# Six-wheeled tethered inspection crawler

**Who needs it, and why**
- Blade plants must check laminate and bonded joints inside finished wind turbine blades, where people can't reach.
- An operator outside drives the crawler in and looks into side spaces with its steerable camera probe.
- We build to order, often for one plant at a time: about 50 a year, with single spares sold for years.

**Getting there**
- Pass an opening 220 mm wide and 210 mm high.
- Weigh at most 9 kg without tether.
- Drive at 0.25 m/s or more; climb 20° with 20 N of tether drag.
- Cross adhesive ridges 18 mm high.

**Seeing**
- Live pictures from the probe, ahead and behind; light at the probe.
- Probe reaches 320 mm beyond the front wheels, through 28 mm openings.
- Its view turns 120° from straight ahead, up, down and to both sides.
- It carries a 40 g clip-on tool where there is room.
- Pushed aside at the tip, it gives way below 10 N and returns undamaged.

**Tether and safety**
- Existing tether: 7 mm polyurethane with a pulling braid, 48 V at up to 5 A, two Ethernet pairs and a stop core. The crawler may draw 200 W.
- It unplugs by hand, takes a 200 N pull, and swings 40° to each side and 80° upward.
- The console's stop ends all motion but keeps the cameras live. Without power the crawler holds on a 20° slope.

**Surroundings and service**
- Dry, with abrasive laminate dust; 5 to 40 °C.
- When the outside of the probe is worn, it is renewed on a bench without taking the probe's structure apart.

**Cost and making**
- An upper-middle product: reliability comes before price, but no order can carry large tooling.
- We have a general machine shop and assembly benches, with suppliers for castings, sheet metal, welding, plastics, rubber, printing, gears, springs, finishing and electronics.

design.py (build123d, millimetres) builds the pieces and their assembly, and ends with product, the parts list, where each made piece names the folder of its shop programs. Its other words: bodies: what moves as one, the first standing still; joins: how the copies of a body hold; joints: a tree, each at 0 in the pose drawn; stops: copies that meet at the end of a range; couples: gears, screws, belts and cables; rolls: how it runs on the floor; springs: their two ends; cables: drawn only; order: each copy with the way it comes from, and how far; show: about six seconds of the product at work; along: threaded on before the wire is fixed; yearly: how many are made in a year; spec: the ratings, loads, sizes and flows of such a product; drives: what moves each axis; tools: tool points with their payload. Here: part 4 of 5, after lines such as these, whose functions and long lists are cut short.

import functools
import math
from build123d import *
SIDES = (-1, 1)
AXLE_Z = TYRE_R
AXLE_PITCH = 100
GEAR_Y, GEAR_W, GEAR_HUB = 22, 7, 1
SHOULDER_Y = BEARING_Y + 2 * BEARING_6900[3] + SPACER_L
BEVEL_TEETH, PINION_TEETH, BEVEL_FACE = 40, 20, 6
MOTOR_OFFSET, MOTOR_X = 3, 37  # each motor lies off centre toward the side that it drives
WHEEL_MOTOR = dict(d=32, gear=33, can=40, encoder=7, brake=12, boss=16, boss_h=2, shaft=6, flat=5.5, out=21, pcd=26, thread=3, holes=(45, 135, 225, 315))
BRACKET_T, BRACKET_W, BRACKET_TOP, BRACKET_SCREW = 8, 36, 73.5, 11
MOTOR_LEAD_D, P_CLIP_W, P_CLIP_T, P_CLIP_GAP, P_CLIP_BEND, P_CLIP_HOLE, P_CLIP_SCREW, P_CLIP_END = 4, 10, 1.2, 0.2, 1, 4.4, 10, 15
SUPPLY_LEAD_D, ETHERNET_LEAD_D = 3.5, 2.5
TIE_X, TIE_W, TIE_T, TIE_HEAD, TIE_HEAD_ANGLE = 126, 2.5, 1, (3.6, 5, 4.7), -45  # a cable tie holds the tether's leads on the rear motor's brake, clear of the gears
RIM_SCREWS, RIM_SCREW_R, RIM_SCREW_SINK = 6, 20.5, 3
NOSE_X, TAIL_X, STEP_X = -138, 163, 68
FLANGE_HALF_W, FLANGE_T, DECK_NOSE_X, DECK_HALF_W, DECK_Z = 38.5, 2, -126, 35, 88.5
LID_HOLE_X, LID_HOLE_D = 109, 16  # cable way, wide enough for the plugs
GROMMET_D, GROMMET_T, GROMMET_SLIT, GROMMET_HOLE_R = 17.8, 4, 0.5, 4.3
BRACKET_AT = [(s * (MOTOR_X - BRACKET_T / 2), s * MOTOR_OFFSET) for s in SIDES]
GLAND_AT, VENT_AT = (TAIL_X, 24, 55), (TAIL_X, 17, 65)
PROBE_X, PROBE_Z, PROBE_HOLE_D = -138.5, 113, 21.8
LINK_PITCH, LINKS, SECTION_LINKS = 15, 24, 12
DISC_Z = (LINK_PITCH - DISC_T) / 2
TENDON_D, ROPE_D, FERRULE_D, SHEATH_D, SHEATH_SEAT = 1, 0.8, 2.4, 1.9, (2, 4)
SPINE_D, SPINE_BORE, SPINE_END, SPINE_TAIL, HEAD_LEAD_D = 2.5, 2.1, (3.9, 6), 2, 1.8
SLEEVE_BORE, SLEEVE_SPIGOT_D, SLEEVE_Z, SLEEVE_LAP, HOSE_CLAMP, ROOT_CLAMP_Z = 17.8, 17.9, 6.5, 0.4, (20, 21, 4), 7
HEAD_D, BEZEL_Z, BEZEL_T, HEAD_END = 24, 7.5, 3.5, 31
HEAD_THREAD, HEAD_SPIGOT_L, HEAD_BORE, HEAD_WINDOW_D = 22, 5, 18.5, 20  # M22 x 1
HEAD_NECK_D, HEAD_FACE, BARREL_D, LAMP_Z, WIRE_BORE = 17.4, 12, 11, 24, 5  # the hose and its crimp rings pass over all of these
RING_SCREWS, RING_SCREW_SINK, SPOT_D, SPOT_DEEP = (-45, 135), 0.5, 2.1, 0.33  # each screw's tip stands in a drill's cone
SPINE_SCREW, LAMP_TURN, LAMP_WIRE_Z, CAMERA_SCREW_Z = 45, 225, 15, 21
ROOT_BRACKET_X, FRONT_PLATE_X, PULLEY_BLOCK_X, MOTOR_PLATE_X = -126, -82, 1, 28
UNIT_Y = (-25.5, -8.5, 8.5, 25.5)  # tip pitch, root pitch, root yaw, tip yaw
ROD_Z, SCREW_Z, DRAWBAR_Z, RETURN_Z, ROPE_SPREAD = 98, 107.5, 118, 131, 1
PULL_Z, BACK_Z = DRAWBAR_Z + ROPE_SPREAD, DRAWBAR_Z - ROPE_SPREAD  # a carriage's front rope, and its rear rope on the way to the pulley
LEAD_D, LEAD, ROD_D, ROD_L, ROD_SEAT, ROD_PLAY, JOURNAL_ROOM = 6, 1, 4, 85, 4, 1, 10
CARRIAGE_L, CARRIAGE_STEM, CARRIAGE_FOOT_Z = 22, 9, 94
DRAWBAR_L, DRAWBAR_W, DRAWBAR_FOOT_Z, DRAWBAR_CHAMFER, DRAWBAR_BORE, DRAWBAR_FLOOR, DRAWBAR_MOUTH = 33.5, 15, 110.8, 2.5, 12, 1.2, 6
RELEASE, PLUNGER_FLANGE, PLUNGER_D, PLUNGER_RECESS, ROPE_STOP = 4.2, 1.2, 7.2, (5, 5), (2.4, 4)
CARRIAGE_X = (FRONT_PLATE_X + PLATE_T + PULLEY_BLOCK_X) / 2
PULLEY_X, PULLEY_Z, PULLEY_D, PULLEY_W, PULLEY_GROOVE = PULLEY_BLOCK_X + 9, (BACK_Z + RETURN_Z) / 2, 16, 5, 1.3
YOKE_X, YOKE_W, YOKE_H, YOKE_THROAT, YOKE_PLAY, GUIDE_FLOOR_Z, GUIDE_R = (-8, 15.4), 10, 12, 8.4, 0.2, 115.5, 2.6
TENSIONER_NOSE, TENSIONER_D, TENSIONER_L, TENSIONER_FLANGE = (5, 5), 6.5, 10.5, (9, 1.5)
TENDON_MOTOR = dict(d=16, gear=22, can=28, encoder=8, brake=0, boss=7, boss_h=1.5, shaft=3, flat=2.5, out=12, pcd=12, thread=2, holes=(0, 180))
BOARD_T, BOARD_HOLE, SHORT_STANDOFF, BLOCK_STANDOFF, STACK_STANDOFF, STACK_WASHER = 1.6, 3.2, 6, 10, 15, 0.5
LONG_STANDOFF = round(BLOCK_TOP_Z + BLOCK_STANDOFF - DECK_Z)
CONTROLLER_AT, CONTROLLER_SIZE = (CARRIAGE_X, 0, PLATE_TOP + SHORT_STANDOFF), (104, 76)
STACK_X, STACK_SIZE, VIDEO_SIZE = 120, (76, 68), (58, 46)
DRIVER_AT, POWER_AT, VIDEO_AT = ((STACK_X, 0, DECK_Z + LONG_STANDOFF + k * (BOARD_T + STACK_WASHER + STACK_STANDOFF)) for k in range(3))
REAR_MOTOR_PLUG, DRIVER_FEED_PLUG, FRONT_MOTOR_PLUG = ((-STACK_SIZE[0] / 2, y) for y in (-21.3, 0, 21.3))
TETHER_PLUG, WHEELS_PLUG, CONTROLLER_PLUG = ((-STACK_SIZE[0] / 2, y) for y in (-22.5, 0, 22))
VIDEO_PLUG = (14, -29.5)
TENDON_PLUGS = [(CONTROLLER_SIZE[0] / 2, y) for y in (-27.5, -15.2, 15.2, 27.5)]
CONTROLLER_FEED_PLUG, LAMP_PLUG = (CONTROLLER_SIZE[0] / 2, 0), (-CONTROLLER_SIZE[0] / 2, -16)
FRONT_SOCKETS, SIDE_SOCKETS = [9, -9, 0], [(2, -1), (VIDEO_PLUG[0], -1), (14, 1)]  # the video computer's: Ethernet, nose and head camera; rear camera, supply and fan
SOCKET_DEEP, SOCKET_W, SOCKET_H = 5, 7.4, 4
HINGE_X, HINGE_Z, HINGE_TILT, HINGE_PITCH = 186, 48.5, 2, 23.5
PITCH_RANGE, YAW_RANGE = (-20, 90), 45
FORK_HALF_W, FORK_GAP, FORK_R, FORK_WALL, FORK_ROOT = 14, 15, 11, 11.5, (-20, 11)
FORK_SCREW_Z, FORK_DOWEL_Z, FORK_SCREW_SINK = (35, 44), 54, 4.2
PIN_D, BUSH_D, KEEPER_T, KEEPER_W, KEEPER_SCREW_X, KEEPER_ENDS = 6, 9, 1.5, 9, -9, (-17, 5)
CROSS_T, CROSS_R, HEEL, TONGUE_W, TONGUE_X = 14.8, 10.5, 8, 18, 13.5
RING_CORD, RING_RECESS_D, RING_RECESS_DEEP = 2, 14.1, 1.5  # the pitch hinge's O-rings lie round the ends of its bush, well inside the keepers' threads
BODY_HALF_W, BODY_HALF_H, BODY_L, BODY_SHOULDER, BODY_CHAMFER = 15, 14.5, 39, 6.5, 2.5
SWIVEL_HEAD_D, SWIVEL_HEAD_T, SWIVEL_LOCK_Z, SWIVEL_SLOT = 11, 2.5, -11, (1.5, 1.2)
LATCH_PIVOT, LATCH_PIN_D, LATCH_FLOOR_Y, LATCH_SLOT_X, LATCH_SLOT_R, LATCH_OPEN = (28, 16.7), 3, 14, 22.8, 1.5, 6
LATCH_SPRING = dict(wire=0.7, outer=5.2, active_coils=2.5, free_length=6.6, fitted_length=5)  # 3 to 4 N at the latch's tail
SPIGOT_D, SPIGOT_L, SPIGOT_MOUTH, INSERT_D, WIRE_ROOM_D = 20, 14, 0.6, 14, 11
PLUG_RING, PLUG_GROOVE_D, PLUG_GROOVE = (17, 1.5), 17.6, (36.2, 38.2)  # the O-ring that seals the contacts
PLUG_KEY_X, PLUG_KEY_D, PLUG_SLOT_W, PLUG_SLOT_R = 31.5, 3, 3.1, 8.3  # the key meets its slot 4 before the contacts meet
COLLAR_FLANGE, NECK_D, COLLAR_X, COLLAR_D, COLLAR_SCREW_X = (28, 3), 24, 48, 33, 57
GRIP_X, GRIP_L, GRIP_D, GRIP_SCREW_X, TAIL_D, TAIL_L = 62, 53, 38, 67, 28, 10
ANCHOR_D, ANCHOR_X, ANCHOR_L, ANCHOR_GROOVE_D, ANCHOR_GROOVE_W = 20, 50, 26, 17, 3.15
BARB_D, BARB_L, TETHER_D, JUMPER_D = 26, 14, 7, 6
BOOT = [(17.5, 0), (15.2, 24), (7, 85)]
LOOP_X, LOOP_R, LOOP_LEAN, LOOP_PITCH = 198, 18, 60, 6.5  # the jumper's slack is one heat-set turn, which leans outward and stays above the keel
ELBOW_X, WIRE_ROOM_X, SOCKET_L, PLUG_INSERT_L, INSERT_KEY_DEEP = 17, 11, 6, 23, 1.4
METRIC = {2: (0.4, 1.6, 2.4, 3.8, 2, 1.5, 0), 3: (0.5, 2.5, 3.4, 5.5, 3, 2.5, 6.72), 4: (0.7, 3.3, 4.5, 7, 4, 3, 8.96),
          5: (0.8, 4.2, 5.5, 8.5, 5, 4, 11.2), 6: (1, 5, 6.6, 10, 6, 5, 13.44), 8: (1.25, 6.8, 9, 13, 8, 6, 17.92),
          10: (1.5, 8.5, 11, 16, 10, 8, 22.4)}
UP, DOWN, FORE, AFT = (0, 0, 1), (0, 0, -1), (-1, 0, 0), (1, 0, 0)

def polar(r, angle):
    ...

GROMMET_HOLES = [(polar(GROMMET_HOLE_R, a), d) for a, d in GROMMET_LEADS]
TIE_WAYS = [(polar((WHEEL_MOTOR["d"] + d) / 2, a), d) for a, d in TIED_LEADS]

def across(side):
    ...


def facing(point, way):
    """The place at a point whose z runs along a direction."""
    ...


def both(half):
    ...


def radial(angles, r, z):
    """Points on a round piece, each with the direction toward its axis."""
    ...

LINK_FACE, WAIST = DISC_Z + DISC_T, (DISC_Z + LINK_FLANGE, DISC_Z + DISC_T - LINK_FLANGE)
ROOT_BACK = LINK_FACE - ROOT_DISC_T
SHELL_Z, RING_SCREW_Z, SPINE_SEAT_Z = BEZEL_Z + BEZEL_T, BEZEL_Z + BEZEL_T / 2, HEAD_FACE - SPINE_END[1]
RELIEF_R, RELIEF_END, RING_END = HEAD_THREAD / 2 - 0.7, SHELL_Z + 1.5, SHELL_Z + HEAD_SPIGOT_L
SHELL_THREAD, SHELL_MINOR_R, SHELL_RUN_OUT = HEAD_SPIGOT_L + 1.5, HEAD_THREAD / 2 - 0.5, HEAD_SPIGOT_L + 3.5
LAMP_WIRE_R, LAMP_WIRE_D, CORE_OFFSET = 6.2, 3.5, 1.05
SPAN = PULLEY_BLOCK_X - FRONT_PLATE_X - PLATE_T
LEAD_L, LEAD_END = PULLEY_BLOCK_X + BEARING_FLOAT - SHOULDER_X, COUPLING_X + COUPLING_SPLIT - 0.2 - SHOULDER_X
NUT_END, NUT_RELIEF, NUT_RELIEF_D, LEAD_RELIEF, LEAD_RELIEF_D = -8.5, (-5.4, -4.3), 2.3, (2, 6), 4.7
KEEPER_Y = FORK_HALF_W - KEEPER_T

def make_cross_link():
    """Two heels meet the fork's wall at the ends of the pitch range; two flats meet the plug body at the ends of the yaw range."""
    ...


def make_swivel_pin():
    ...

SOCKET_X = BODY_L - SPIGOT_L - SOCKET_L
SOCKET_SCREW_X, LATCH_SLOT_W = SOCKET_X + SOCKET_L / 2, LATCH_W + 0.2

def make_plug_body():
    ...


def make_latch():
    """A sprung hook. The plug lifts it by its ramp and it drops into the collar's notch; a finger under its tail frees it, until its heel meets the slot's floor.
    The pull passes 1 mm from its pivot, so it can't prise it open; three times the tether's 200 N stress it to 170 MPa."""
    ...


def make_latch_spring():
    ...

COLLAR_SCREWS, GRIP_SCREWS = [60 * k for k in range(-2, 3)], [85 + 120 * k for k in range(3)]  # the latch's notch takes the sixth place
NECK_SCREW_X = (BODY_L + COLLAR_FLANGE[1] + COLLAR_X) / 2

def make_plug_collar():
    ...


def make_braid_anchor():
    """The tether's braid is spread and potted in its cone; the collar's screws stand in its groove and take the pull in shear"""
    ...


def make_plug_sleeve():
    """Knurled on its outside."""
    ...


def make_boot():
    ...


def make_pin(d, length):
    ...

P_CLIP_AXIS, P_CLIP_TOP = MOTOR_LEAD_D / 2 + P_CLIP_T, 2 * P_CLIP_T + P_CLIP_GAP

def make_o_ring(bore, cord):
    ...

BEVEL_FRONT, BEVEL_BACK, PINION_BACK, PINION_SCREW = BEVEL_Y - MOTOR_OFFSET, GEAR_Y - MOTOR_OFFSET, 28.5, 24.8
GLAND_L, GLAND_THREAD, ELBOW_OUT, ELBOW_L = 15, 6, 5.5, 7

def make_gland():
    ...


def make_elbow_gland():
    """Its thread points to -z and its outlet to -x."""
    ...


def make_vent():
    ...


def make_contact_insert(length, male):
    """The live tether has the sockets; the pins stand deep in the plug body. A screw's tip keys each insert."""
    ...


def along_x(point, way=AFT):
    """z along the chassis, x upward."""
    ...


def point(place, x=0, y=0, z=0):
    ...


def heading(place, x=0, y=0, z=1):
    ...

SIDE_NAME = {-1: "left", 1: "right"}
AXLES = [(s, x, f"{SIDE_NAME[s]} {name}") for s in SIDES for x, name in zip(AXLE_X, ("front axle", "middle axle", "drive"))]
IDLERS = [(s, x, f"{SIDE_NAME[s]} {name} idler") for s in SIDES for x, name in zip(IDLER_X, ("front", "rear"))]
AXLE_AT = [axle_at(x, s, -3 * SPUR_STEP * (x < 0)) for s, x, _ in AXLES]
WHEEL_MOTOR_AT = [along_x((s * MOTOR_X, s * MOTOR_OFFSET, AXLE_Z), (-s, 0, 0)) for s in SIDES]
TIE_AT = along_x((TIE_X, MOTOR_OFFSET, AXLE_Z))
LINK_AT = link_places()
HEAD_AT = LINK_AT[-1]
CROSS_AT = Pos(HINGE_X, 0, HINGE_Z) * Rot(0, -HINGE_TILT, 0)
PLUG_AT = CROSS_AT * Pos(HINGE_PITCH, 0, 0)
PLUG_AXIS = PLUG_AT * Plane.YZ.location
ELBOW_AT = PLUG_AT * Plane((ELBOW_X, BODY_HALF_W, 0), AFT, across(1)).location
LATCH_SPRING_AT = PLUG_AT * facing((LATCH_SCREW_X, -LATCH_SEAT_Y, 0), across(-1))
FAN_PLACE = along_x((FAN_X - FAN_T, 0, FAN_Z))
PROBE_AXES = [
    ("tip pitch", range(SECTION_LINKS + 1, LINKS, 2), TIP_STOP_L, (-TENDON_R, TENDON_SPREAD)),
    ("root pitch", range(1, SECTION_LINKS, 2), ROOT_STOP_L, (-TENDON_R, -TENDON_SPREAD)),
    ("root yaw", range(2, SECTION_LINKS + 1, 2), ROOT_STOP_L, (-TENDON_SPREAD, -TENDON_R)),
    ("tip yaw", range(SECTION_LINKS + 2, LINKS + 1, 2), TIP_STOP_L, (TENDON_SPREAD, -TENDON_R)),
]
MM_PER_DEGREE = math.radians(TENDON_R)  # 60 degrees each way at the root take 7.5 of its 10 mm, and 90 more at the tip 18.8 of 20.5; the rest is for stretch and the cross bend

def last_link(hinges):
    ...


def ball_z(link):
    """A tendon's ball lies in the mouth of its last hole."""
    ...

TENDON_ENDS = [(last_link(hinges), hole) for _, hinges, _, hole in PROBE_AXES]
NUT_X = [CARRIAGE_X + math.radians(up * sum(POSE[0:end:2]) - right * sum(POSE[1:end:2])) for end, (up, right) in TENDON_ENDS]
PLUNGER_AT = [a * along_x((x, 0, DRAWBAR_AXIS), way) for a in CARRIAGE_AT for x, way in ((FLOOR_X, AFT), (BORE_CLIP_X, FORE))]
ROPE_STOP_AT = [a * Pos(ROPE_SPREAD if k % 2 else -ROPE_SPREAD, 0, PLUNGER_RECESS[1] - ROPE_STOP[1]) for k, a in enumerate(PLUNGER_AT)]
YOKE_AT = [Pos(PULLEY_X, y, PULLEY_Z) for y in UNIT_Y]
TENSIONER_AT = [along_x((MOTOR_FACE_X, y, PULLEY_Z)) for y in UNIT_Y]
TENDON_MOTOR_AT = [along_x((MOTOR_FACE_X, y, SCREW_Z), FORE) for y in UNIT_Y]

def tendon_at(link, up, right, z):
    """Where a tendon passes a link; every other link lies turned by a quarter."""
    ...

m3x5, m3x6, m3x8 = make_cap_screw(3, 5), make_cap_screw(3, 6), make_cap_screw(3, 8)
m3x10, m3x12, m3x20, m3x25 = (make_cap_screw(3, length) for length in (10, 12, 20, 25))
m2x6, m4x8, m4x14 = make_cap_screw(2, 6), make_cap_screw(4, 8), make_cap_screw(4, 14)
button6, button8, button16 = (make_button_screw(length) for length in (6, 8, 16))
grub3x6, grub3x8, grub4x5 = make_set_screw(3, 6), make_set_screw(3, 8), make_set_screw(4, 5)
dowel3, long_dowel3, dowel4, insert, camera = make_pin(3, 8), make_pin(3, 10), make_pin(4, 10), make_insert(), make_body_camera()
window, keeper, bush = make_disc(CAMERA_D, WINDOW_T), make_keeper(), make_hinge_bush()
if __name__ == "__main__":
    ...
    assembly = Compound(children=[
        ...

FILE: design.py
        *[facing((HINGE_X - FORK_WALL - FORK_SCREW_SINK, 0, z), AFT) * m4x14 for z in FORK_SCREW_Z],  # Fork screw
        facing((HINGE_X, -12, HINGE_Z), across(1)) * make_pin(PIN_D, 24),  # Hinge pin-1
        *[Plane((HINGE_X, s * KEEPER_Y, HINGE_Z), AFT, across(s)).location * keeper for s in SIDES],  # Keeper
        *[facing((HINGE_X + KEEPER_SCREW_X, s * FORK_HALF_W, HINGE_Z), across(s)) * m3x6 for s in SIDES],  # Keeper screw
        CROSS_AT * make_cross_link(),  # Cross link-1
        *[a * Pos(0, 0, -CROSS_T / 2) * bush for a in (CROSS_AT * Rot(90, 0, 0), PLUG_AT)],  # Hinge bush
        *[CROSS_AT * facing((0, s * (CROSS_T / 2 - RING_RECESS_DEEP + RING_CORD / 2), 0), across(s)) * make_o_ring(BUSH_D, RING_CORD) for s in SIDES],  # Hinge O-ring
        PLUG_AT * make_plug_body(),  # Plug body-1
        PLUG_AT * Pos(0, 0, BODY_HALF_H - SWIVEL_HEAD_T) * Rot(0, 0, -15) * make_swivel_pin(),  # Swivel pin-1
        PLUG_AT * facing((0, -PIN_D / 2 - 6, SWIVEL_LOCK_Z), across(-1)) * grub3x6,  # Swivel screw-1
        PLUG_AT * Pos(PLUG_KEY_X, 0, -BODY_HALF_H) * make_pin(PLUG_KEY_D, 6),  # Plug key-1
        PLUG_AT * make_latch(),  # Latch-1
        PLUG_AT * Pos(LATCH_PIVOT[0], -LATCH_PIVOT[1], -5) * long_dowel3,  # Latch pin-1
        LATCH_SPRING_AT * make_latch_spring(),  # Latch spring-1
        LATCH_SPRING_AT * Pos(0, 0, LATCH_SPRING["fitted_length"]) * m3x12,  # Latch screw-1
        PLUG_AXIS * Pos(0, 0, SOCKET_X) * make_contact_insert(SOCKET_L, True),  # Socket insert-1
        PLUG_AT * facing((SOCKET_SCREW_X, 0, INSERT_KEY_DEEP - INSERT_D / 2 - 8), DOWN) * grub3x8,  # Socket screw-1
        PLUG_AXIS * Pos(0, 0, BODY_L - SPIGOT_L + 0.2) * make_contact_insert(PLUG_INSERT_L, False),  # Plug insert-1
        PLUG_AXIS * make_plug_collar(),  # Plug collar-1
        PLUG_AXIS * Pos(0, 0, sum(PLUG_GROOVE) / 2) * make_o_ring(*PLUG_RING),  # Plug O-ring-1
        PLUG_AXIS * facing((0, NECK_D / 2, NECK_SCREW_X), across(1)) * button6,  # Neck screw-1
        PLUG_AXIS * Pos(0, 0, ANCHOR_X) * make_braid_anchor(),  # Braid anchor-1
        *[PLUG_AXIS * facing(p, -Vector(way)) * grub3x8 for p, way in radial(COLLAR_SCREWS, ANCHOR_GROOVE_D / 2 + 8, COLLAR_SCREW_X)],  # Collar screw
        PLUG_AXIS * Pos(0, 0, GRIP_X) * make_plug_sleeve(),  # Plug sleeve-1
        *[PLUG_AXIS * facing(p, -Vector(way)) * m3x5 for p, way in radial(GRIP_SCREWS, GRIP_D / 2 - 3, GRIP_SCREW_X)],  # Grip screw
        PLUG_AXIS * Pos(0, 0, GRIP_X + GRIP_L) * make_boot(),  # Boot-1
        along_x(GLAND_AT) * make_gland(),  # Gland-1
        ELBOW_AT * make_elbow_gland(),  # Elbow gland-1
        facing(VENT_AT, AFT) * make_vent(),  # Vent plug-1
    ])


# ======== The product

AL, AL7075, INOX, BLASTED, BLACK = "aluminium 6061-T6", "aluminium 7075-T6", "stainless steel 303", "anodised aluminium", "black anodised"
MADE = {
    **dict.fromkeys(["Chassis", "Lid", "Rear block", "Bearing housing", "Motor bracket", "Large rim", "Drive base", "Root bracket",
                     "Front plate", "Pulley block", "Motor plate", "Head ring", "Plug body", "Housing stay", "Pulley yoke"], (AL, BLASTED)),
    **dict.fromkeys(["Tether fork", "Cross link"], (AL7075, BLASTED)),
    **dict.fromkeys(["Head base", "Probe root", "Probe link"], (AL7075, BLACK)),
    **dict.fromkeys(["Head shell", "Plug sleeve"], (AL, BLACK)),
    **dict.fromkeys(["Outer axle", "Middle axle", "Axle spacer", "Idler pin", "Idler spacer", "Wheel hub", "Middle rim", "Wheel washer",
                     "Lead screw", "Coupling", "Plug collar", "Braid anchor"], (INOX, "stainless steel")),
    **dict.fromkeys(["Axle gear", "Idler gear"], ("case-hardening steel 16MnCr5", "steel")),
    **dict.fromkeys(["Large tyre", "Middle tyre"], ("rubber NR", "#2b2b30 rubber")),
    **dict.fromkeys(["Carriage", "Hinge bush"], ("phosphor bronze", "bronze")),
    **dict.fromkeys(["Pulley", "Root stop", "Tip stop"], ("acetal (POM)", "white plastic")),
    "Cage post": (AL, "aluminium"),
    **dict.fromkeys(["Wheel driver", "Controller", "Power board"], ("FR4", "green")),
    "Lamp board": ("FR4", "white"),
    "Lower housing": ("PA12", "#26272c paint"),
    "Top cover": ("PA12", "#16161d paint"),
    "Lid grommet": ("rubber EPDM", "black rubber"),
    "Boot": ("rubber EPDM", "#3a3a3e rubber"),
    "Tensioner": ("brass C360", "brass"),
    "Tension spring": ("spring steel", "steel"),
    "Latch spring": ("stainless steel 304", "stainless steel"),
    "Bearing retainer": ("stainless steel 304", "stainless steel"),
    "Latch": ("stainless steel 420", "stainless steel"),
    "Keeper": ("stainless steel 304", "stainless steel"),
    "Swivel pin": ("alloy steel 42CrMo4", "blackened steel"),
    "Plunger": (INOX, "stainless steel"),
    "Release spring": ("spring steel", "steel"),
}
STANDARD = {
    "ISO4762 M2x6": ["Tendon motor screw"], "ISO4762 M3x5": ["Board screw", "Grip screw"], "ISO4762 M3x6": ["Rim screw", "Keeper screw"],
    "ISO4762 M3x8": ["Lid screw", "Housing screw", "Cheek screw"], "ISO4762 M3x10": ["Wheel motor screw", "Base screw", "Stay screw"], "ISO4762 M3x12": ["Latch screw", "Post screw"],
    "ISO4762 M3x20": ["Cover screw"], "ISO4762 M4x8": ["Lead clip screw"], "ISO4762 M4x14": ["Fork screw", "Block screw"],
    "ISO7380 M3x6": ["Retainer screw", "Neck screw"], "ISO7380 M3x8": ["Front plate screw"], "ISO7380 M3x16": ["Fan screw"], "ISO4032 M3": ["Fan nut", "Lead screw nut"],
    "ISO10642 M3x8": ["Flange screw", "Root screw"], "ISO10642 M3x10": ["Plate screw", "Side screw"], "ISO10642 M3x12": ["Nose screw"],
    "ISO10642 M4x12": ["Bracket screw", "Wheel screw"],
    "ISO4026 M2x3": ["Camera screw", "Ring screw"], "ISO4026 M2x6": ["Spine screw"],
    "ISO4026 M3x3": ["Coupling screw"], "ISO4026 M3x6": ["Swivel screw"], "ISO4026 M3x8": ["Collar screw", "Socket screw"], "ISO4026 M4x5": ["Pinion screw"],
    "ISO2338 3x6": ["Plug key"], "ISO2338 3x8": ["Bracket dowel"], "ISO2338 3x10": ["Cheek dowel", "Latch pin"],
    "ISO2338 4x10": ["Base dowel", "Fork dowel", "Pulley shaft"], "ISO2338 6x24": ["Hinge pin"],
    "BEARING 6900": ["Axle bearing outer", "Axle bearing inner"], "BEARING 688": ["Idler bearing outer", "Idler bearing inner"],
    "BEARING 624": ["Screw bearing outer", "Screw bearing inner"],
    "ORING 9x2": ["Hinge O-ring"], "ORING 17x1.5": ["Plug O-ring"], "ORING 26x1": ["Housing O-ring"],
    "ISO7089 M3": ["Stack washer"], "INSERT M3x4": ["Insert"], "MAGNET 6x3": ["Home magnet"],
}


def thread(male, d, pitch, start, end):
    return {"male": male, "d": d, "pitch": pitch, "from": list(start), "to": list(end)}


def unit(name, material, finish, grams, *threads, **more):
    return {"bought": name, "material": material, "finish": finish, "grams": grams, **({"threads": list(threads)} if threads else {}), **more}


def motor_threads(m):
    return [thread(False, m["thread"], METRIC[m["thread"]][0], (*polar(m["pcd"] / 2, a), 0), (*polar(m["pcd"] / 2, a), -2 * m["thread"])) for a in m["holes"]]


def standoff(length, grams):
    return unit(f"male-female hexagon standoff M3 x {length} + 6, 5.5 across flats, brass", "brass", "brass", grams,
                thread(True, 3, 0.5, (0, 0, -0.75), (0, 0, -6)), thread(False, 3, 0.5, (0, 0, length), (0, 0, max(length - 6, 1.5))))


WHEEL_GEAR_MOTOR = "brushless planetary gear motor 32 mm, 24 V 30 W, 45:1, 115 rpm, 1.3 N m, Hall sensors, encoder and spring-applied brake 12 V 2.4 W 0.06 N m"
TENDON_GEAR_MOTOR = "planetary gear motor 16 mm, 12 V 5 W, 35:1, 230 rpm, 0.12 N m, encoder"
FAN, KEY = "axial fan with brushless motor, 30 x 30 x 7, 5 V 0.8 W, 9500 rpm, 6 m3/h", "parallel key DIN6885 A 3 x 3 x 8, steel C45"
UNITS = {
    "Wheel motor": unit(WHEEL_GEAR_MOTOR, "steel", "grey steel", 365, *motor_threads(WHEEL_MOTOR)),
    "Wheel motor shaft": unit(WHEEL_GEAR_MOTOR, "steel C45", "steel", 6),
    "Tendon motor": unit(TENDON_GEAR_MOTOR, "steel", "grey steel", 51, *motor_threads(TENDON_MOTOR)),
    "Tendon motor shaft": unit(TENDON_GEAR_MOTOR, "steel C45", "steel", 1),
    "Bevel wheel": unit("stock bevel gear, module 1, 40 teeth, for 2:1, bore 10 with keyway, hardened steel", "steel C45", "blackened steel", 42),
    "Bevel pinion": unit("stock bevel gear, module 1, 20 teeth, for 2:1, bore 6 with set screw, hardened steel", "steel C45",
                         "blackened steel", 19, thread(False, 4, 0.7, (3, 0, PINION_SCREW), (8, 0, PINION_SCREW))),
    "Shaft seal": unit("rotary shaft seal 14 x 22 x 7, type A, nbr", "rubber", "black rubber", 3.6),
    "Circlip": unit("shaft circlip DIN 471 10 x 1, groove 9.6 x 1.1", "spring steel", "blackened spring steel", 0.43, flexible=True),
    "Tension screw": unit("cap screw ISO 4762 M3 x 25, fully threaded, with a nylon locking patch to DIN 267-28", "steel", "blackened steel", 1.5,
                          thread(True, 3, 0.5, (0, 0, -1), (0, 0, -25))),
    "Bore circlip": unit("bore circlip DIN 472 12 x 1, groove 12.5 x 1.1", "spring steel", "blackened spring steel", 0.37, flexible=True),
    "Link pin": unit("knurled pin with flat head 3 x 3.2, straight knurl under the head, hardened stainless 420", "stainless steel 420", "stainless steel", 0.21),
    "Spine tube": unit("superelastic nickel-titanium tube 2.5 x 2.1 x 385, with a crimped end sleeve 3.9 x 6", "nickel-titanium", "grey steel", 0.4),
    "Rope stop": unit("copper stop sleeve for 0.8 wire rope, swaged to 2.4 x 4", "copper", "copper", 0.15),
    "Lens hood": unit("black silicone tube 7 x 9, 4.5 long", "silicone", "black rubber", 0.13),
    "Sleeve": unit("ribbed smooth-bore hose 17.8 x 20.6, EPDM, in one length of 361 for all the links", "rubber EPDM", "black rubber", 1.1, flexible=True),
    "Hose clamp": unit("crimp ring 21 x 4 for hose, stainless, black", "stainless steel", "blackened steel", 1),
    "Lead clip": unit("nylon P-clip 4 mm, 10 wide, M4, black", "pa6", "black plastic", 0.55, flexible=True),
    "Cable tie": unit("cable tie 2.5 x 160, heat-stabilised nylon, 80 N", "pa66", "black plastic", 0.45, flexible=True),
    "Key": unit(KEY, "steel C45", "bright steel", 0.5),
    "Bevel key": unit(KEY, "steel C45", "bright steel", 0.5),
    "Front cord": unit("O-ring cord 1.5 mm, NBR", "rubber NBR", "black rubber", 1),
    "Rear cord": unit("O-ring cord 1.5 mm, NBR", "rubber NBR", "black rubber", 0.5),
    "Guide rod": unit("hardened and ground shaft 4 h6 x 85", "hardened shaft steel", "bright steel", 8.4),
    "Probe ferrule": unit("ball end 2.4, sold swaged on 900 of stainless wire rope 7 x 19, 0.8, nylon-coated to 1.0, 480 N", "stainless steel", "stainless steel", 0.05),
    "Fan frame": unit(FAN, "pbt, glass-filled", "black plastic", 3.8),
    "Fan rotor": unit(FAN, "pbt, glass-filled, on a steel ring magnet", "dark grey plastic", 2.6),
    "Short standoff": standoff(SHORT_STANDOFF, 1.41),
    "Block standoff": standoff(BLOCK_STANDOFF, 2.25),
    "Long standoff": standoff(LONG_STANDOFF, 7.57),
    "Stack standoff": standoff(STACK_STANDOFF, 3.35),
    "Video computer": unit("video computer module, three USB camera inputs, Ethernet, fan output, 5 V 6 W, with heat sink", "FR4 and aluminium", "dark green plastic", 38),
    "Body camera": unit("USB camera module 14 x 20, 1080p, with LED ring, 5 V 1 W", "aluminium", "black anodised", 7),
    "Head camera": unit("USB endoscope camera module 7 x 11 with a locating flat, 1080p, 5 V 0.6 W", "stainless steel", "blackened steel", 1.5),
    "Camera window": unit("glass window 14 x 1.5", "glass", "clear", 0.6),
    "Head window": unit("glass window 20 x 1.5", "glass", "clear", 1.2),
    "Socket insert": unit("circular connector insert 14 mm, 8 pins, 60 V 5 A", "PBT-GF30", "black plastic", 2),
    "Plug insert": unit("circular connector insert 14 mm, 8 floating sockets, 60 V 5 A", "PBT-GF30", "black plastic", 6),
    "Gland": unit("miniature cable gland M10 x 1.5, cable 4 to 6 mm, nickel-plated brass", "brass", "nickel", 9, thread(True, 10, 1.5, (0, 0, 0), (0, 0, -GLAND_THREAD))),
    "Elbow gland": unit("miniature elbow cable gland M8 for 6 mm cable", "brass", "blackened steel", 6, thread(True, 8, 1.25, (0, 0, 0), (0, 0, -GLAND_THREAD))),
    "Vent plug": unit("breather plug M5 with membrane and cap", "brass", "black plastic", 3, thread(True, 5, 0.8, (0, 0, 0), (0, 0, -5))),
}
pieces = {name: {"folder": name.lower().replace(" ", "_"), "material": material, "finish": finish} for name, (material, finish) in MADE.items()}
pieces |= {name: {"bought": size} for size, names in STANDARD.items() for name in names} | UNITS
for name in ("Flange", "Lid", "Block", "Rim", "Wheel", "Bracket", "Fork", "Keeper", "Swivel", "Latch", "Socket", "Neck", "Collar", "Grip"):  # the screws that stand in the open
    pieces[name + " screw"]["finish"] = "stainless steel"
pieces["Hinge O-ring"]["material"] = "rubber NBR, 90 Shore A"
pieces["Lead screw"]["threads"] = [thread(True, LEAD_D, LEAD, (0, 0, LEAD_RELIEF[1]), (0, 0, LEAD_L - 2)), thread(True, 3, 0.5, (0, 0, NUT_END), (0, 0, NUT_RELIEF[0]))]
pieces["Carriage"]["threads"] = [thread(False, LEAD_D, LEAD, (-CARRIAGE_L / 2, 0, 0), (CARRIAGE_L / 2, 0, 0))]
pieces["Head ring"]["threads"] = [thread(True, HEAD_THREAD, 1, (0, 0, RELIEF_END), (0, 0, RING_END)),
                                  *(thread(False, 2, 0.4, (*polar(HEAD_D / 2, a), RING_SCREW_Z), (*polar(HEAD_NECK_D / 2, a), RING_SCREW_Z)) for a in RING_SCREWS)]
pieces["Head shell"]["threads"] = [thread(False, HEAD_THREAD, 1, (0, 0, 0), (0, 0, SHELL_THREAD))]


def copies(name, count, group=1):
    """The names of the copies in the group-th run of count."""
    return [f"{name}-{(group - 1) * count + k + 1}" for k in range(count)]


def numbered(n, *names):
    return [f"{name}-{n}" for name in names]


def put(names, way=None, travel=20, **more):
    return {"put": [names] if isinstance(names, str) else names, **({"from": list(way), "travel": travel} if way else {}), **more}


def aside(name, steps, way=None, travel=20, /, **more):
    return [{"group": name, "steps": steps}, put("@" + name, way, travel, **more)]


def hinge(name, on, at, axis, **more):
    return {"name": name, "type": "hinge", "on": on, "moves": name, "at": list(at), "axis": list(axis), **more}


def slide(name, on, at, axis, **more):
    return hinge(name, on, at, axis, **more) | {"type": "slide"}


def through_links(up, right, end, last_z):
    """The stations of a tendon, from the root's face to its last link."""
    stations = [(k, z) for k in range(end + 1) for z in (DISC_Z, LINK_FACE if k < end else last_z)][1:]
    return [[LINK_BODY[k], point(tendon_at(k, up, right, z)), heading(LINK_AT[k])] for k, z in stations]


def couple(follows, drive, ratio, follower, driver):
    return {"follows": follows, "drive": drive, "ratio": ratio, "between": [follower, driver]}


bodies, joins, joints, couples, drives, wheels = {"frame": ["Chassis-1"]}, [], [], [], [], []
case_steps, gear_steps, motor_steps, wheel_steps = [], [], [], []

# ---- Axles and wheels
for n, ((s, x, name), at) in enumerate(zip(AXLES, AXLE_AT), 1):
    out, inward, k = across(s), across(-s), sum(bool(other) == bool(x) for _, other, _ in AXLES[:n])
    shaft, rim, tyre = numbered(k, "Outer axle", "Large rim", "Large tyre") if x else numbered(k, "Middle axle", "Middle rim", "Middle tyre")
    inner, outer, spacers, keys = (copies(piece, 2, n) for piece in ("Axle bearing inner", "Axle bearing outer", "Axle spacer", "Key"))
    keys += [] if x else [f"Bevel key-{k}"]
    bodies[name] = [shaft, rim, tyre, *inner, *spacers, *keys, *numbered(n, "Axle gear", "Circlip", "Wheel washer", "Wheel screw")]
    bodies[name] += [f"Wheel hub-{k}", *copies("Rim screw", RIM_SCREWS, k)] if x else [f"Bevel wheel-{k}"]
    joints.append(hinge(name, "frame", (x, s * SHOULDER_Y, AXLE_Z), across(1)))
    joins += [[ring, shaft, "press"] for ring in inner] + [[ring, f"Bearing housing-{n}", "press"] for ring in [*outer, f"Shaft seal-{n}"]] + [[tyre, rim, "glue"]]
    case_steps += aside(name + " unit", [
        put(f"Bearing housing-{n}"), put(f"Housing O-ring-{n}", inward), put(f"Shaft seal-{n}", out), put([outer[1], inner[1]], inward), put(spacers[1], inward), put([outer[0], inner[0]], inward),
        put(shaft, out, 65), put(spacers[0], inward, 30), put(keys, heading(at, 1, 0, 0))], out, 45) + [put(copies("Flange screw", 2, n), out)]
    gear_steps += [put(f"Axle gear-{n}", path=[[0, -s * (12 if x else 21), 0], [0, 0, 70]])] + [put(f"Bevel wheel-{k}", path=[[0, -s * 13, 0], [0, 0, 70]])] * (not x)
    gear_steps += [put(f"Circlip-{n}", path=[[0, -s * 4, 0], [0, 0, 70]])]
    on_hub = [put(f"Wheel hub-{k}", inward), put(copies("Rim screw", RIM_SCREWS, k), out)] if x else []
    wheel_steps += aside(name + " wheel", [put(rim), put(tyre, out, 30), *on_hub], out, 30) + [put(f"Wheel washer-{n}", out), put(f"Wheel screw-{n}", out)]
    wheels += [[name, tyre]] * bool(x)
for n, (s, x, name) in enumerate(IDLERS, 1):
    gear, outer, inner, pin, spacer = numbered(n, "Idler gear", "Idler bearing outer", "Idler bearing inner", "Idler pin", "Idler spacer")
    before, behind = (next(k for k, a in enumerate(AXLES, 1) if a[:2] == (s, x + way * AXLE_PITCH / 2)) for way in SIDES)
    bodies[name] = [gear, outer]
    joints.append(hinge(name, "frame", (x, s * GEAR_Y, AXLE_Z), across(1)))
    joins += [[outer, gear, "press"], [inner, pin, "press"], [pin, "Chassis-1", "glue"]]
    couples += [couple(name, AXLES[behind - 1][2], -1, gear, f"Axle gear-{behind}"), couple(AXLES[before - 1][2], name, -1, f"Axle gear-{before}", gear)]
    case_steps += aside(name + " unit", [put(gear), put([outer, inner], across(-s)), put(pin, across(-s), 30), put(spacer, across(s), 25)],
                        path=[[0, -s * 18, 0], [0, 0, 70]])
for n, s in enumerate(SIDES, 1):
    name, drive, nose = f"{SIDE_NAME[s]} motor", f"{SIDE_NAME[s]} drive", (-s, 0, 0)
    case, shaft, pinion, grub, bracket, dowel = numbered(n, "Wheel motor", "Wheel motor shaft", "Bevel pinion", "Pinion screw", "Motor bracket", "Bracket dowel")
    bodies[name] = [shaft, pinion, grub]
    joints.append(hinge(name, "frame", (s * MOTOR_X, s * MOTOR_OFFSET, AXLE_Z), AFT))
    joins.append([dowel, bracket, "press"])
    couples.append(couple(name, f"{SIDE_NAME[s]} middle axle", -BEVEL_TEETH / PINION_TEETH, pinion, f"Bevel wheel-{n}"))
    drives.append({"joint": drive, "by": [case, shaft], "rated": 2, "peak": 4, "speed": 342, "brake": True})  # 1.3 N m x 2 through the bevels and spur gears; 57 rpm is 0.31 m/s
    motor_steps += aside(name + " unit", [put(bracket), put([case, shaft], (s, 0, 0), 30), put(copies("Wheel motor screw", 4, n), nose),
                                          put(pinion, nose), put(grub, UP)], path=[[0, -s * 2.4, 0], [0, 0, 70]])
    motor_steps += [put(dowel, DOWN), put(copies("Bracket screw", 2, n), DOWN), put(f"Lead clip-{n}", UP), put(f"Lead clip screw-{n}", UP)]
joins.append(["Cable tie-1", "Wheel motor-2", "tie"])
motor_steps.append(put("Cable tie-1", in_place="tied"))

# ---- Probe. One nickel-titanium tube on its axis spreads each section's bend over the hinges. It is held in the head, slides under 1 mm in the root, and carries the head's lead.
# It bends over the 30 mm between like hinges, to 1.1% strain at the tip's 90 degrees; with the hose it gives 1.85 N m a radian. Held level, the probe's weight shifts a hinge by
# up to 3.7 degrees, and the head hangs 14 low, 21 with its payload; the hinges are listed with equal shares
# Pins and tendons run in PTFE grease on hard anodising. Lifting the loaded probe puts 50 MPa on the first pins, and 20 MPa on a tendon's nylon coat in the flared mouths
LINK_COPY = ["Probe root-1", *copies("Probe link", LINKS - 1), "Head base-1"]
LINK_BODY = ["frame", *(f"link {k}" for k in range(1, LINKS + 1))]
SLEEVE = copies("Sleeve", LINKS)
BALLS = [(end, ball, (s * up, s * right)) for n, (end, (up, right)) in enumerate(TENDON_ENDS, 1) for ball, s in zip(copies("Probe ferrule", 2, n), SIDES)]
probe_steps = [put("Root bracket-1"), put("Probe root-1", FORE), put(copies("Root screw", 4), FORE)]

for k in range(1, LINKS + 1):
    at, pins = LINK_AT[k], copies("Link pin", 2, k)
    bodies[LINK_BODY[k]] = [LINK_COPY[k], *(ball for end, ball, _ in BALLS if end == k)]
    bodies[LINK_BODY[k - 1]] += [*pins, SLEEVE[k - 1]]
    joins += [[pin, LINK_COPY[k - 1], "press"] for pin in pins]
    probe_steps += [put(LINK_COPY[k], heading(at)), *(put(pin, heading(at, s, 0, 0), 12) for pin, s in zip(pins, SIDES))]
HEAD = numbered(1, "Spine tube", "Spine screw", "Head camera", "Camera screw", "Lamp board", "Lens hood", "Head ring", "Head shell", "Head window")
bodies[LINK_BODY[-1]] += [*HEAD, *copies("Ring screw", 2), "Hose clamp-2"]
joins += [["Lamp board-1", "Head base-1", "glue"], ["Head window-1", "Head shell-1", "glue"], ["Hose clamp-1", SLEEVE[0], "crimp"], ["Hose clamp-2", SLEEVE[-1], "crimp"]]
ahead = heading(HEAD_AT)
# The probe is strung in the open. Hose and crimp rings slide on last, over the head's base and lamp, and are renewed the same way once the head's ring is off
probe_steps += [
    *(put(ball, path=[heading(LINK_AT[end]), heading(LINK_AT[end], *(2 * v for v in hole), 0)]) for end, ball, hole in BALLS),
    put("Spine tube-1", ahead, 25), put("Spine screw-1", heading(HEAD_AT, *polar(1, SPINE_SCREW), 0)), put("Head camera-1", ahead), put("Camera screw-1", heading(HEAD_AT, 1, 0, 0)),
    put("Lamp board-1", ahead), put("Lens hood-1", ahead),
]
ring_way = [a * Pos(0, 0, ROOT_CLAMP_Z) for a in LINK_AT] + [HEAD_AT * Pos(0, 0, HEAD_END)]
along_probe = [[round(v, 3) for v in b.position - a.position] for a, b in zip(ring_way, ring_way[1:])]
hose_steps = [
    put("Hose clamp-1", path=along_probe), *(put(SLEEVE[start::2], in_place="threaded") for start in (0, 1)), put("Hose clamp-2", ahead, 35), put("Head ring-1", ahead, 30),
    *(put(f"Ring screw-{n}", heading(HEAD_AT, *polar(1, a), 0)) for n, a in enumerate(RING_SCREWS, 1)),
    *aside("head shell", [put("Head shell-1"), put("Head window-1", ahead)], ahead, 25),
]

# ---- Tendon drive. The M6 x 1 screws and the guide rods are greased; the screws lock themselves. 0.12 N m at 25% gives 190 N, and 165 N after the carriage's own friction.
# Lifting the loaded probe asks 130 N at the root's carriage and 140 N at the tip's, with the friction of pulley, sheaths and links. The current limit allows 230 N,
# under half the bearings' static rating.
# A tendon is threaded from its ball end backward: through the links, a lined, close-wound steel sheath, the front plate and both plungers of its carriage, which are put in on two
# pilot wires. It is marked with the probe straight, drawn out with the yoke loose and stripped, and a stop is swaged on the bare rope, which holds 400 N.
# The tension screw then sets the pair, from behind; its spring takes up 5 mm of the rope that the bent links set free.
# Each rope pulls on the far plunger. At 170 N, which is 7 N across the head, that plunger leaves its seat, and by 220 N it has let out 4.2 mm: each section gives 33 degrees, so a head
# that is turned or dragged against a web folds aside and slides off, and the spring brings it back to where it was.
# The tip's tendons pass through the root section, so its carriages set the sum of both bends; the couples give the tip's bend with the root straight
TAKE_UP = round(MOTOR_PLATE_X - PULLEY_X - YOKE_X[1], 3)
SHEATH_BOWS = {("tip pitch", PULL_Z): (0.4, 0, -1.6), ("root pitch", PULL_Z): (-0.7, -2.1, 0.8)}  # these two pass each other


def sheath_stations(start, end, bow, count=12):
    """Two equal arcs from the front plate to the root, of radius 20 at least; bow moves their middle aside."""
    start, end = Vector(start), Vector(end)
    aside_by = Vector(0, end.Y - start.Y, end.Z - start.Z)
    turn = 2 * math.atan2(aside_by.length, start.X - end.X)
    r = (start.X - end.X) / 2 / math.sin(turn)

    def at(t):
        angle = 2 * turn * min(t, 1 - t)
        arc = Vector(FORE) * r * math.sin(angle) + aside_by.normalized() * r * (1 - math.cos(angle))
        return (start + arc if t <= 0.5 else end - arc) + Vector(bow) * math.sin(math.pi * t) ** 2

    return [["frame", [round(v, 3) for v in at(k / count)], [round(v, 4) for v in (at(k / count + 1e-5) - at(k / count - 1e-5)).normalized()]] for k in range(count + 1)]


unit_steps, yoke_steps, stop_steps, tendons, stops, springs, link_joints = [], [], [], [], [], [], {}
for n, ((name, hinges, stop_l, hole), x, y) in enumerate(zip(PROBE_AXES, NUT_X, UNIT_Y), 1):
    shaft, lock_nut, carriage, rod, coupling, magnet = numbered(n, "Lead screw", "Lead screw nut", "Carriage", "Guide rod", "Coupling", "Home magnet")
    case, rotor, pulley, yoke, pin = numbered(n, "Tendon motor", "Tendon motor shaft", "Pulley", "Pulley yoke", "Pulley shaft")
    tensioner, spring, setter, release_spring, clip = numbered(n, "Tensioner", "Tension spring", "Tension screw", "Release spring", "Bore circlip")
    inner, outer, grubs, plungers, rope_stops = (copies(piece, 2, n) for piece in ("Screw bearing inner", "Screw bearing outer", "Coupling screw", "Plunger", "Rope stop"))
    end, slack, releases, seats = last_link(hinges), name + " take-up", [name + " front release", name + " rear release"], PLUNGER_AT[2 * n - 2 : 2 * n]
    front_stop, rear_stop = copies("Tip stop" if end == LINKS else "Root stop", 2, (n + 1) // 2)
    travel = [round(CARRIAGE_X - x + s * ((SPAN - CARRIAGE_L) / 2 - stop_l), 3) for s in SIDES]
    stops += [{"joint": name, "at": at, "between": [carriage, stop]} for at, stop in zip(travel, (front_stop, rear_stop))]
    stops += [{"joint": slack, "at": at, "between": [piece, "Motor plate-1"]} for at, piece in ((0, tensioner), (TAKE_UP, yoke))]
    bodies |= {name: [carriage, clip, magnet], name + " screw": [shaft, lock_nut, coupling, rotor, *inner, *grubs],
               slack: [yoke, pin, tensioner, setter], name + " pulley": [pulley]}
    joints += [slide(name, "frame", (x, y, ROD_Z), AFT, range=travel),
               hinge(name + " screw", "frame", (CARRIAGE_X, y, SCREW_Z), AFT),
               slide(slack, "frame", point(TENSIONER_AT[n - 1]), AFT, range=[0, TAKE_UP], holds_by="load"),
               hinge(name + " pulley", slack, point(YOKE_AT[n - 1]), across(1), holds_by="load")]
    for release, at, plunger, rope_stop, rest, other in zip(releases, seats, plungers, rope_stops, (carriage, clip), plungers[::-1]):
        bodies[release] = [plunger, rope_stop]
        joints.append(slide(release, name, point(at), heading(at), range=[0, RELEASE], holds_by="load"))
        stops += [{"joint": release, "at": mm, "between": [plunger, piece]} for mm, piece in ((0, rest), (RELEASE, other))]
        stop_steps.append(put(rope_stop, heading(at, z=-1), 10))
    bodies[name].append(release_spring)
    springs += [{"copy": spring, "from": ["frame", point(TENSIONER_AT[n - 1])], "to": [slack, point(TENSIONER_AT[n - 1], z=TENSIONER_L)]},
                {"copy": release_spring, **{key: [body, point(at, z=PLUNGER_FLANGE)] for key, body, at in zip(("from", "to"), releases, seats)}}]
    couples += [couple(name + " screw", name, -360 / LEAD, shaft, carriage)]
    share = math.copysign(1 / (MM_PER_DEGREE * len(hinges)), hole[0] if "pitch" in name else -hole[1])
    link_joints |= {k: hinge(LINK_BODY[k], LINK_BODY[k - 1], point(LINK_AT[k]), heading(LINK_AT[k], 1, 0, 0), range=sorted(round(share * mm, 2) for mm in travel), flexes=SLEEVE[k - 1])
                    for k in hinges}
    couples += [{"follows": LINK_BODY[k], "drive": name, "ratio": share, "cable": True} for k in hinges]
    drives.append({"joint": name, "by": [case, rotor], "rated": 165, "peak": 230, "speed": 3.8, **({"with": name.replace("tip", "root")} if end == LINKS else {})})
    joins += [[outer[0], "Front plate-1", "press"], [inner[1], shaft, "press"]]
    joins += [[magnet, carriage, "glue"], [front_stop, rod, "press"], [rear_stop, rod, "press"], [pin, yoke, "press"]]
    drawbar = [put(carriage), put(magnet, UP), put(plungers[0], AFT, 40), put(release_spring, AFT, 40), put(plungers[1], AFT), put(clip, AFT)]
    unit_steps += [put(shaft, AFT), put(lock_nut, FORE), put(rod, AFT), put(front_stop, AFT, 90), *aside(name + " carriage", drawbar, AFT, 85),
                   put(rear_stop, AFT, 30), put([outer[1], inner[1]], AFT, 25)]
    yoke_steps += aside(name + " yoke", [put(yoke), put(pulley, UP), put(pin, across(-1))], UP) + [put(spring, AFT), put(tensioner, AFT), put(setter, AFT, 30)]
    for s, level, far in ((1, PULL_Z, 1), (-1, RETURN_Z, 0)):
        up, right, way = s * hole[0], s * hole[1], (-s, 0, 0)
        bend = sheath_stations((FRONT_PLATE_X, y, level), (ROOT_BRACKET_X, right, PROBE_Z + up), SHEATH_BOWS.get((name, level), (0, 0, 0)))
        sheath = [["frame", [FRONT_PLATE_X + SHEATH_SEAT[1], y, level], FORE], *bend, ["frame", [ROOT_BRACKET_X - SHEATH_SEAT[1], right, PROBE_Z + up], FORE]]
        start = [[releases[far], point(ROPE_STOP_AT[2 * n - 2 + far]), way], [name, [x - s * DRAWBAR_L / 2, y, DRAWBAR_Z + s * ROPE_SPREAD], way]]
        turn = [[slack, [PULLEY_X + u, y, PULLEY_Z + v], [-v, 0, u]] for u, v in (polar(PULLEY_Z - BACK_Z, a) for a in (-90, 0, 90))] * (s < 0)
        tendons += [{"d": TENDON_D, "finish": "stainless steel", "through": start + turn + sheath + through_links(up, right, end, ball_z(end))},
                    {"d": SHEATH_D, "finish": "stainless steel", "through": sheath}]
spine = [[LINK_BODY[k], point(LINK_AT[k], z=z), heading(LINK_AT[k], z=-1)] for k, z in [(LINKS, HEAD_FACE), *((k, LINK_PITCH / 2) for k in range(LINKS, -1, -1)), (0, ROOT_BACK - SPINE_TAIL)]]
tendons.append({"d": SPINE_D, "finish": "grey steel", "through": spine})
joints += [link_joints[k] for k in sorted(link_joints)]
tendon_motors = [put("Motor plate-1"), *(put(numbered(k, "Tendon motor", "Tendon motor shaft"), AFT) for k in range(1, 5)), put(copies("Tendon motor screw", 8), FORE)]
cage_steps = [
    put("Front plate-1"), *(put(numbered(k, "Screw bearing outer", "Screw bearing inner"), FORE) for k in (1, 3, 5, 7)), put("Bearing retainer-1", FORE), put(copies("Retainer screw", 5), FORE),
    *unit_steps, put(copies("Cage post", 2), AFT), put(copies("Post screw", 2), FORE), put("Pulley block-1", AFT, 30), put(copies("Post screw", 2, 2), AFT, 30),
    put(copies("Coupling", 4), AFT), put(copies("Cheek dowel", 2), AFT),
    *aside("tendon motors", tendon_motors, AFT), put(copies("Cheek screw", 2), AFT), put(copies("Coupling screw", 8), UP, 30), *yoke_steps,
]

# ---- Tether hinge and fan. The tether's pull swings both hinges. Two hard O-rings keep grit out of the first; their drag, about 0.9 N m, bears the plug's 0.35 N m
bodies["fan"] = ["Fan rotor-1"]
bodies["tether pitch"] = ["Cross link-1", *copies("Hinge bush", 2), *copies("Hinge O-ring", 2)]
bodies["tether yaw"] = numbered(1, "Plug body", "Plug key", "Swivel pin", "Swivel screw", "Latch pin", "Latch spring", "Latch screw", "Socket insert", "Socket screw", "Elbow gland")
bodies["latch"] = ["Latch-1"]
bodies["plug"] = [*numbered(1, "Plug collar", "Plug O-ring", "Plug insert", "Neck screw", "Braid anchor", "Plug sleeve", "Boot"),
                  *copies("Collar screw", len(COLLAR_SCREWS)), *copies("Grip screw", len(GRIP_SCREWS))]
PITCH_STOPS = [a - HINGE_TILT for a in PITCH_RANGE]
joints += [hinge("fan", "frame", point(FAN_PLACE), AFT),
           hinge("tether pitch", "frame", point(CROSS_AT), across(-1), range=PITCH_STOPS, holds_by=["Hinge O-ring-1", "Tether fork-1"],
                 lifted=True),  # it hangs fully down only off the floor
           hinge("tether yaw", "tether pitch", point(PLUG_AT), heading(PLUG_AT), range=[-YAW_RANGE, YAW_RANGE], holds_by="load"),
           hinge("latch", "tether yaw", point(PLUG_AT, LATCH_PIVOT[0], -LATCH_PIVOT[1]), heading(PLUG_AT, z=-1), range=[0, LATCH_OPEN]),
           slide("plug", "tether yaw", point(PLUG_AXIS, z=BODY_L), heading(PLUG_AXIS), range=[0, SPIGOT_L + 6], comes_out=True,
                 after={"latch": LATCH_OPEN}, holds_by=["Latch-1", "Plug collar-1"])]
springs.append({"copy": "Latch spring-1", "from": ["latch", point(LATCH_SPRING_AT)], "to": ["tether yaw", point(LATCH_SPRING_AT, z=LATCH_SPRING["fitted_length"])]})
stops += [{"joint": "latch", "at": a, "between": ["Latch-1", "Plug body-1"]} for a in (0, LATCH_OPEN)] + [{"joint": "plug", "at": 0, "between": ["Plug collar-1", "Plug body-1"]}]
stops += [{"joint": "tether pitch", "at": a, "between": ["Cross link-1", "Tether fork-1"]} for a in PITCH_STOPS]
stops += [{"joint": "tether yaw", "at": s * YAW_RANGE, "between": ["Plug body-1", "Cross link-1"]} for s in SIDES]
drives.append({"joint": "fan", "by": ["Fan frame-1", "Fan rotor-1"], "rated": 0.0005, "peak": 0.001, "speed": 57000})
joins += [[bush, "Cross link-1", "press"] for bush in copies("Hinge bush", 2)] + [[dowel, "Lid-1", "press"] for dowel in copies("Base dowel", 2)]
joins += [[dowel, "Pulley block-1", "press"] for dowel in copies("Cheek dowel", 2)]
joins += [[insert, "Lower housing-1", "press"] for insert in copies("Insert", 4)]  # knurled inserts, melted in
joins += [[f"{name}-{n}", seat, "glue"] for name in ("Camera window", "Body camera") for n, seat in enumerate(("Top cover-1", "Rear block-1"), 1)]
joins += [["Lid grommet-1", "Lid-1", "press"], ["Fork dowel-1", "Chassis-1", "press"], ["Plug key-1", "Plug body-1", "press"], ["Latch pin-1", "Plug body-1", "press"]]
joins += [["Socket insert-1", "Plug body-1", "glue"], ["Boot-1", "Plug sleeve-1", "glue"]]

back, forth = heading(PLUG_AXIS), heading(PLUG_AXIS, z=-1)
# Screws, set screws and nuts in metal, but for the tension screws and those in the head, go in with a medium locking compound, which also seals those that reach into the gear case.
# Flange sealant closes the lid's step between the two cords. The case keeps dust out; the louvred housing and the probe are not watertight
order = [
    put("Chassis-1"), put("Gland-1", AFT), put("Vent plug-1", AFT), put("Fork dowel-1", AFT),
    *aside("fork", [put("Tether fork-1"), put("Keeper-2", across(1)), put("Keeper screw-2", across(1))], AFT), put(copies("Fork screw", 2), AFT, 40),
    *case_steps, *gear_steps, *motor_steps, put(["Front cord-1", "Rear cord-1"], UP),
    put("Lid-1", UP, 30), put(copies("Lid screw", 12), UP, 30), put(copies("Base dowel", 2), UP), put("Lid grommet-1", UP),
    *aside("rear camera", [put("Rear block-1"), put("Camera window-2", FORE, 45), put("Body camera-2", FORE, 45)], UP), put(copies("Block screw", 2), UP, 30),
    *aside("lower shell", [put("Lower housing-1"), put(copies("Insert", 4), UP)], UP, 50), put(copies("Housing screw", 2), UP, 80),
    put(copies("Housing stay", 2), UP, 45), put(copies("Stay screw", 2), UP, 50),
    *(put(f"Side screw-{n}", across(s)) for n, s in enumerate(SIDES, 1)), put(copies("Block standoff", 2) + copies("Long standoff", 2), UP, 70),
    *aside("probe drive", [
        put("Drive base-1"),
        *aside("screw cage", cage_steps, UP),
        *aside("probe", probe_steps, UP, 45), put(copies("Plate screw", 4), DOWN), put(copies("Front plate screw", 2), DOWN), *stop_steps, *hose_steps,
        put(copies("Short standoff", 4), UP), put("Controller-1", UP), put(copies("Board screw", 4), UP),
    ], UP, 90),
    put(copies("Base screw", 4), UP, 80),
    *(step for n, board in enumerate(("Wheel driver-1", "Power board-1"), 1)
      for step in (put(board, UP, 60), put(copies("Stack washer", 4, n), UP, 50), put(copies("Stack standoff", 4, n), UP, 50))),
    put(["Fan frame-1", "Fan rotor-1"], UP, 40), put(copies("Fan screw", 2), AFT), put(copies("Fan nut", 2), FORE, 8),
    put("Video computer-1", UP, 30), put(copies("Board screw", 4, 2), UP, 30),
    *aside("cover", [put("Top cover-1"), put("Camera window-1", AFT, 25), put("Body camera-1", AFT, 25)], UP, 60),
    put(copies("Cover screw", 4), UP, 30), put(copies("Nose screw", 2), FORE),
    *wheel_steps,
    *aside("swivel", [put("Cross link-1"), put("Hinge bush-1", across(-1)), put("Hinge bush-2", heading(PLUG_AT)),
                      *(put(f"Hinge O-ring-{n}", across(s)) for n, s in enumerate(SIDES, 1))], AFT, 30), put("Hinge pin-1", across(-1), 30),
    put("Keeper-1", across(-1)), put("Keeper screw-1", across(-1)),
    *aside("socket", [put("Plug body-1"), put("Socket insert-1", back, 30), put(["Socket screw-1", "Plug key-1"], heading(PLUG_AT, z=-1)), put("Elbow gland-1", across(1))], back, 30),
    put("Swivel pin-1", heading(PLUG_AT), 35), put("Swivel screw-1", across(-1)),
    *aside("plug", [
        put("Plug collar-1"), put("Plug O-ring-1", forth), put("Plug insert-1", forth, 30), put("Neck screw-1", heading(PLUG_AT)), put("Braid anchor-1", back, 30),
        *(put(f"Collar screw-{n}", heading(PLUG_AXIS, *polar(1, a), 0)) for n, a in enumerate(COLLAR_SCREWS, 1)), put("Plug sleeve-1", back),
        *(put(f"Grip screw-{n}", heading(PLUG_AXIS, *polar(1, a), 0)) for n, a in enumerate(GRIP_SCREWS, 1)), put("Boot-1", back)], back, 25),
    put("Latch-1", across(-1)), put("Latch pin-1", heading(PLUG_AT)), put("Latch spring-1", across(-1)), put("Latch screw-1", across(-1)),  # from here on the plug goes in and out by hand
]


def cable(d, finish, start, way_out, *between, way_in, end, body="frame"):
    """A lead from one plug to another. A point between comes with its heading, or heads from the point before toward the next."""
    stations = [(start, way_out), *(p if len(p) == 2 else (p, None) for p in between), (end, way_in)]
    points = [Vector(p) for p, _ in stations]
    ways = [way or ((points[k + 1] - points[k]).normalized() + (points[k] - points[k - 1]).normalized()).normalized() for k, (_, way) in enumerate(stations)]
    return {"d": d, "finish": finish, "through": [[body, [round(v, 3) for v in p], [round(v, 4) for v in way]] for p, way in zip(points, ways)]}


def plug(board, at, height):
    return (board[0] + at[0], board[1] + at[1], board[2] + BOARD_T + height)


def motor_socket(m, at):
    """The top of the socket on a motor's encoder."""
    return point(at, m["d"] / 2 + 3, 0, -m["gear"] - m["can"] - m["encoder"] / 2)


# Supply: the console sends 48 V, 5 A at most, down the tether; plug, socket, orange jumper and gland bring it to the power board. All rails together ask 200 W.
# 24 V, 5 A, from the power board, with its own fuse: wheel driver. Its two three-phase bridges (2.8 A limit, for 4 N m a side; both at that limit and full speed draw 5 A) feed the wheel motors;
#   each motor's lead also carries its Hall sensors, encoder and brake. A suppressor clamps the rail
# 12 V, 4 A, from the power board, with its own fuse: controller, and the wheel driver's wake line and two brake outputs (0.2 A each). The controller's four H-bridges (0.75 A limit) feed the
#   tendon motors; each motor's lead also carries its encoder. Hall switches on it see the carriages' home magnets; it also carries the tilt sensor, and makes 5 V for the head's lamp, which it switches
# 5 V, 3 A, from the power board, with its own fuse: video computer, which feeds the three USB cameras and the fan
# Stop: the console's latching button opens the tether's stop core, which shuts down the 24 V and 12 V converters, with the lamp, and leaves the cameras and the fan on.
# Data: two Ethernet pairs from the tether to the video computer; serial lines from there to the controller and the wheel driver, in the supply leads
PUR, THIN, CORES = "black rubber", 2.5, ((CORE_OFFSET, "red plastic"), (-CORE_OFFSET, "black plastic"))
ethernet, nose_usb, head_usb = (plug(VIDEO_AT, (-VIDEO_SIZE[0] / 2, y), SOCKET_H / 2) for y in FRONT_SOCKETS)
rear_usb, video_feed, fan_feed = (plug(VIDEO_AT, (x, s * VIDEO_SIZE[1] / 2), SOCKET_H / 2) for x, s in SIDE_SOCKETS)
supply_way, ethernet_way, front_motor_way, rear_motor_way = ([((LID_HOLE_X + x, y, z), UP) for z in (DECK_Z - GROMMET_T, DECK_Z)] for (x, y), _ in GROMMET_HOLES)
front_socket, rear_socket = (Vector(motor_socket(WHEEL_MOTOR, at)) + mouth for at, mouth in zip(WHEEL_MOTOR_AT, ((3, 0, -0.8), (0, -5, 0))))
supply_tie, ethernet_tie = ([(point(TIE_AT, *at, -z), FORE) for z in both(TIE_W / 2)] for at, _ in TIE_WAYS)
clips = [((x + u, 0, BRACKET_TOP + P_CLIP_AXIS), AFT) for x, _ in BRACKET_AT for u in both(P_CLIP_W)]
inside_gland, fork = (TAIL_X - GLAND_THREAD, *GLAND_AT[1:]), (-108, 3, 130)
LOOP_PLANE = Plane((LOOP_X, *GLAND_AT[1:]), AFT, (0, *polar(1, LOOP_LEAN)))
loop = [(point(LOOP_PLANE.location, u, LOOP_R + v, -LOOP_PITCH * a / 360), heading(LOOP_PLANE.location, *polar(1, a), -LOOP_PITCH / (math.tau * LOOP_R)))
        for a in range(0, 361, 30) for u, v in [polar(LOOP_R, a - 90)]]
jumper = cable(JUMPER_D, "#f06a12 rubber", (TAIL_X + GLAND_L, *GLAND_AT[1:]), AFT, *loop, way_in=back, end=point(ELBOW_AT, -ELBOW_L, 0, ELBOW_OUT))
for station, body in zip(jumper["through"], ["frame"] + ["tether pitch"] * len(loop) + ["tether yaw"]):
    station[0] = body  # the turn opens as the plug swings, and springs back
cables = [
    cable(TETHER_D, PUR, point(PLUG_AXIS, z=ANCHOR_X + ANCHOR_L - 6), back, point(PLUG_AXIS, z=GRIP_X + GRIP_L + BOOT[-1][1]),
          way_in=back, end=point(PLUG_AXIS, z=GRIP_X + GRIP_L + BOOT[-1][1] + 80), body="plug"),
    *[cable(1.3, colour, point(PLUG_AT, BODY_L - SPIGOT_L + 0.2 + PLUG_INSERT_L, 0, z), back, way_in=back,
            end=point(PLUG_AT, ANCHOR_X + ANCHOR_L - 6, 0, z), body="plug") for z, colour in CORES],
    *[cable(1.3, colour, point(PLUG_AT, SOCKET_X, -4, z), forth, point(PLUG_AT, ELBOW_X - 3, 0, z), way_in=across(1),
            end=point(PLUG_AT, ELBOW_X, BODY_HALF_W + ELBOW_OUT, z), body="tether yaw") for z, colour in CORES],
    jumper,
    cable(SUPPLY_LEAD_D, "red plastic", inside_gland, FORE, (146, 19.5, 56.5), ((142, 8, 60.5), (0, -3, 1)), (138.5, -3.5, 64), *supply_tie, (111.5, -7, 71), *supply_way,
          (103, -11.5, 104), (97, -30, 111), (84, -37, 113), (70, -34.5, 120.5), (68, -27, 135), way_in=AFT, end=plug(POWER_AT, TETHER_PLUG, 1.8)),
    cable(ETHERNET_LEAD_D, "blue plastic", inside_gland, FORE, ((142, 13.5, 62), (-2, -3, 2)), *ethernet_tie, (116, 3, 74), *ethernet_way,
          (111, 8, 99), (101, 24, 114), (91, 36, 122), (81, 31, 135), (80, 25, 145), (82, 12, 157), way_in=AFT, end=ethernet),
    cable(MOTOR_LEAD_D, PUR, front_socket, AFT, (-80, -1, 73), *clips, (64, -5, 73), (85.5, -9, 68), (101.5, 0, 73), *front_motor_way,
          (105.5, 5.5, 96.5), (104, 12.5, 102), (100.5, 23, 102.5), (91.5, 32.5, 97.5), (71, 37.5, 95), (60, 37, 107), (63, 30.5, 121), way_in=AFT, end=plug(DRIVER_AT, FRONT_MOTOR_PLUG, 1.8)),
    cable(MOTOR_LEAD_D, PUR, rear_socket, UP, *rear_motor_way,
          (110, -7, 99), (104, -18, 104), (89, -32, 98), (72, -38, 99), (63, -36, 110), (66, -28, 122), way_in=AFT, end=plug(DRIVER_AT, REAR_MOTOR_PLUG, 1.8)),
    cable(3, PUR, plug(POWER_AT, WHEELS_PLUG, 1.8), FORE, (60, 0, 145), (53, 0, 134), (60, 0, 123), way_in=AFT, end=plug(DRIVER_AT, DRIVER_FEED_PLUG, 1.8)),
    cable(4, PUR, plug(POWER_AT, CONTROLLER_PLUG, 2), FORE, way_in=FORE, end=plug(CONTROLLER_AT, CONTROLLER_FEED_PLUG, 2)),
    cable(2, PUR, plug(POWER_AT, VIDEO_PLUG, 10), UP, ((134, -29.5, 153.8), UP), ((134, -27.6, 158.4), (0, 1, 1)), way_in=across(1), end=video_feed),
    *[cable(THIN, PUR, plug(CONTROLLER_AT, at, 2), AFT, (40, y, 137), (60, y, 120), way_in=AFT, end=Vector(motor_socket(TENDON_MOTOR, motor)) - Vector(3, 0, 1.5))
      for at, y, motor in zip(TENDON_PLUGS, UNIT_Y, TENDON_MOTOR_AT)],
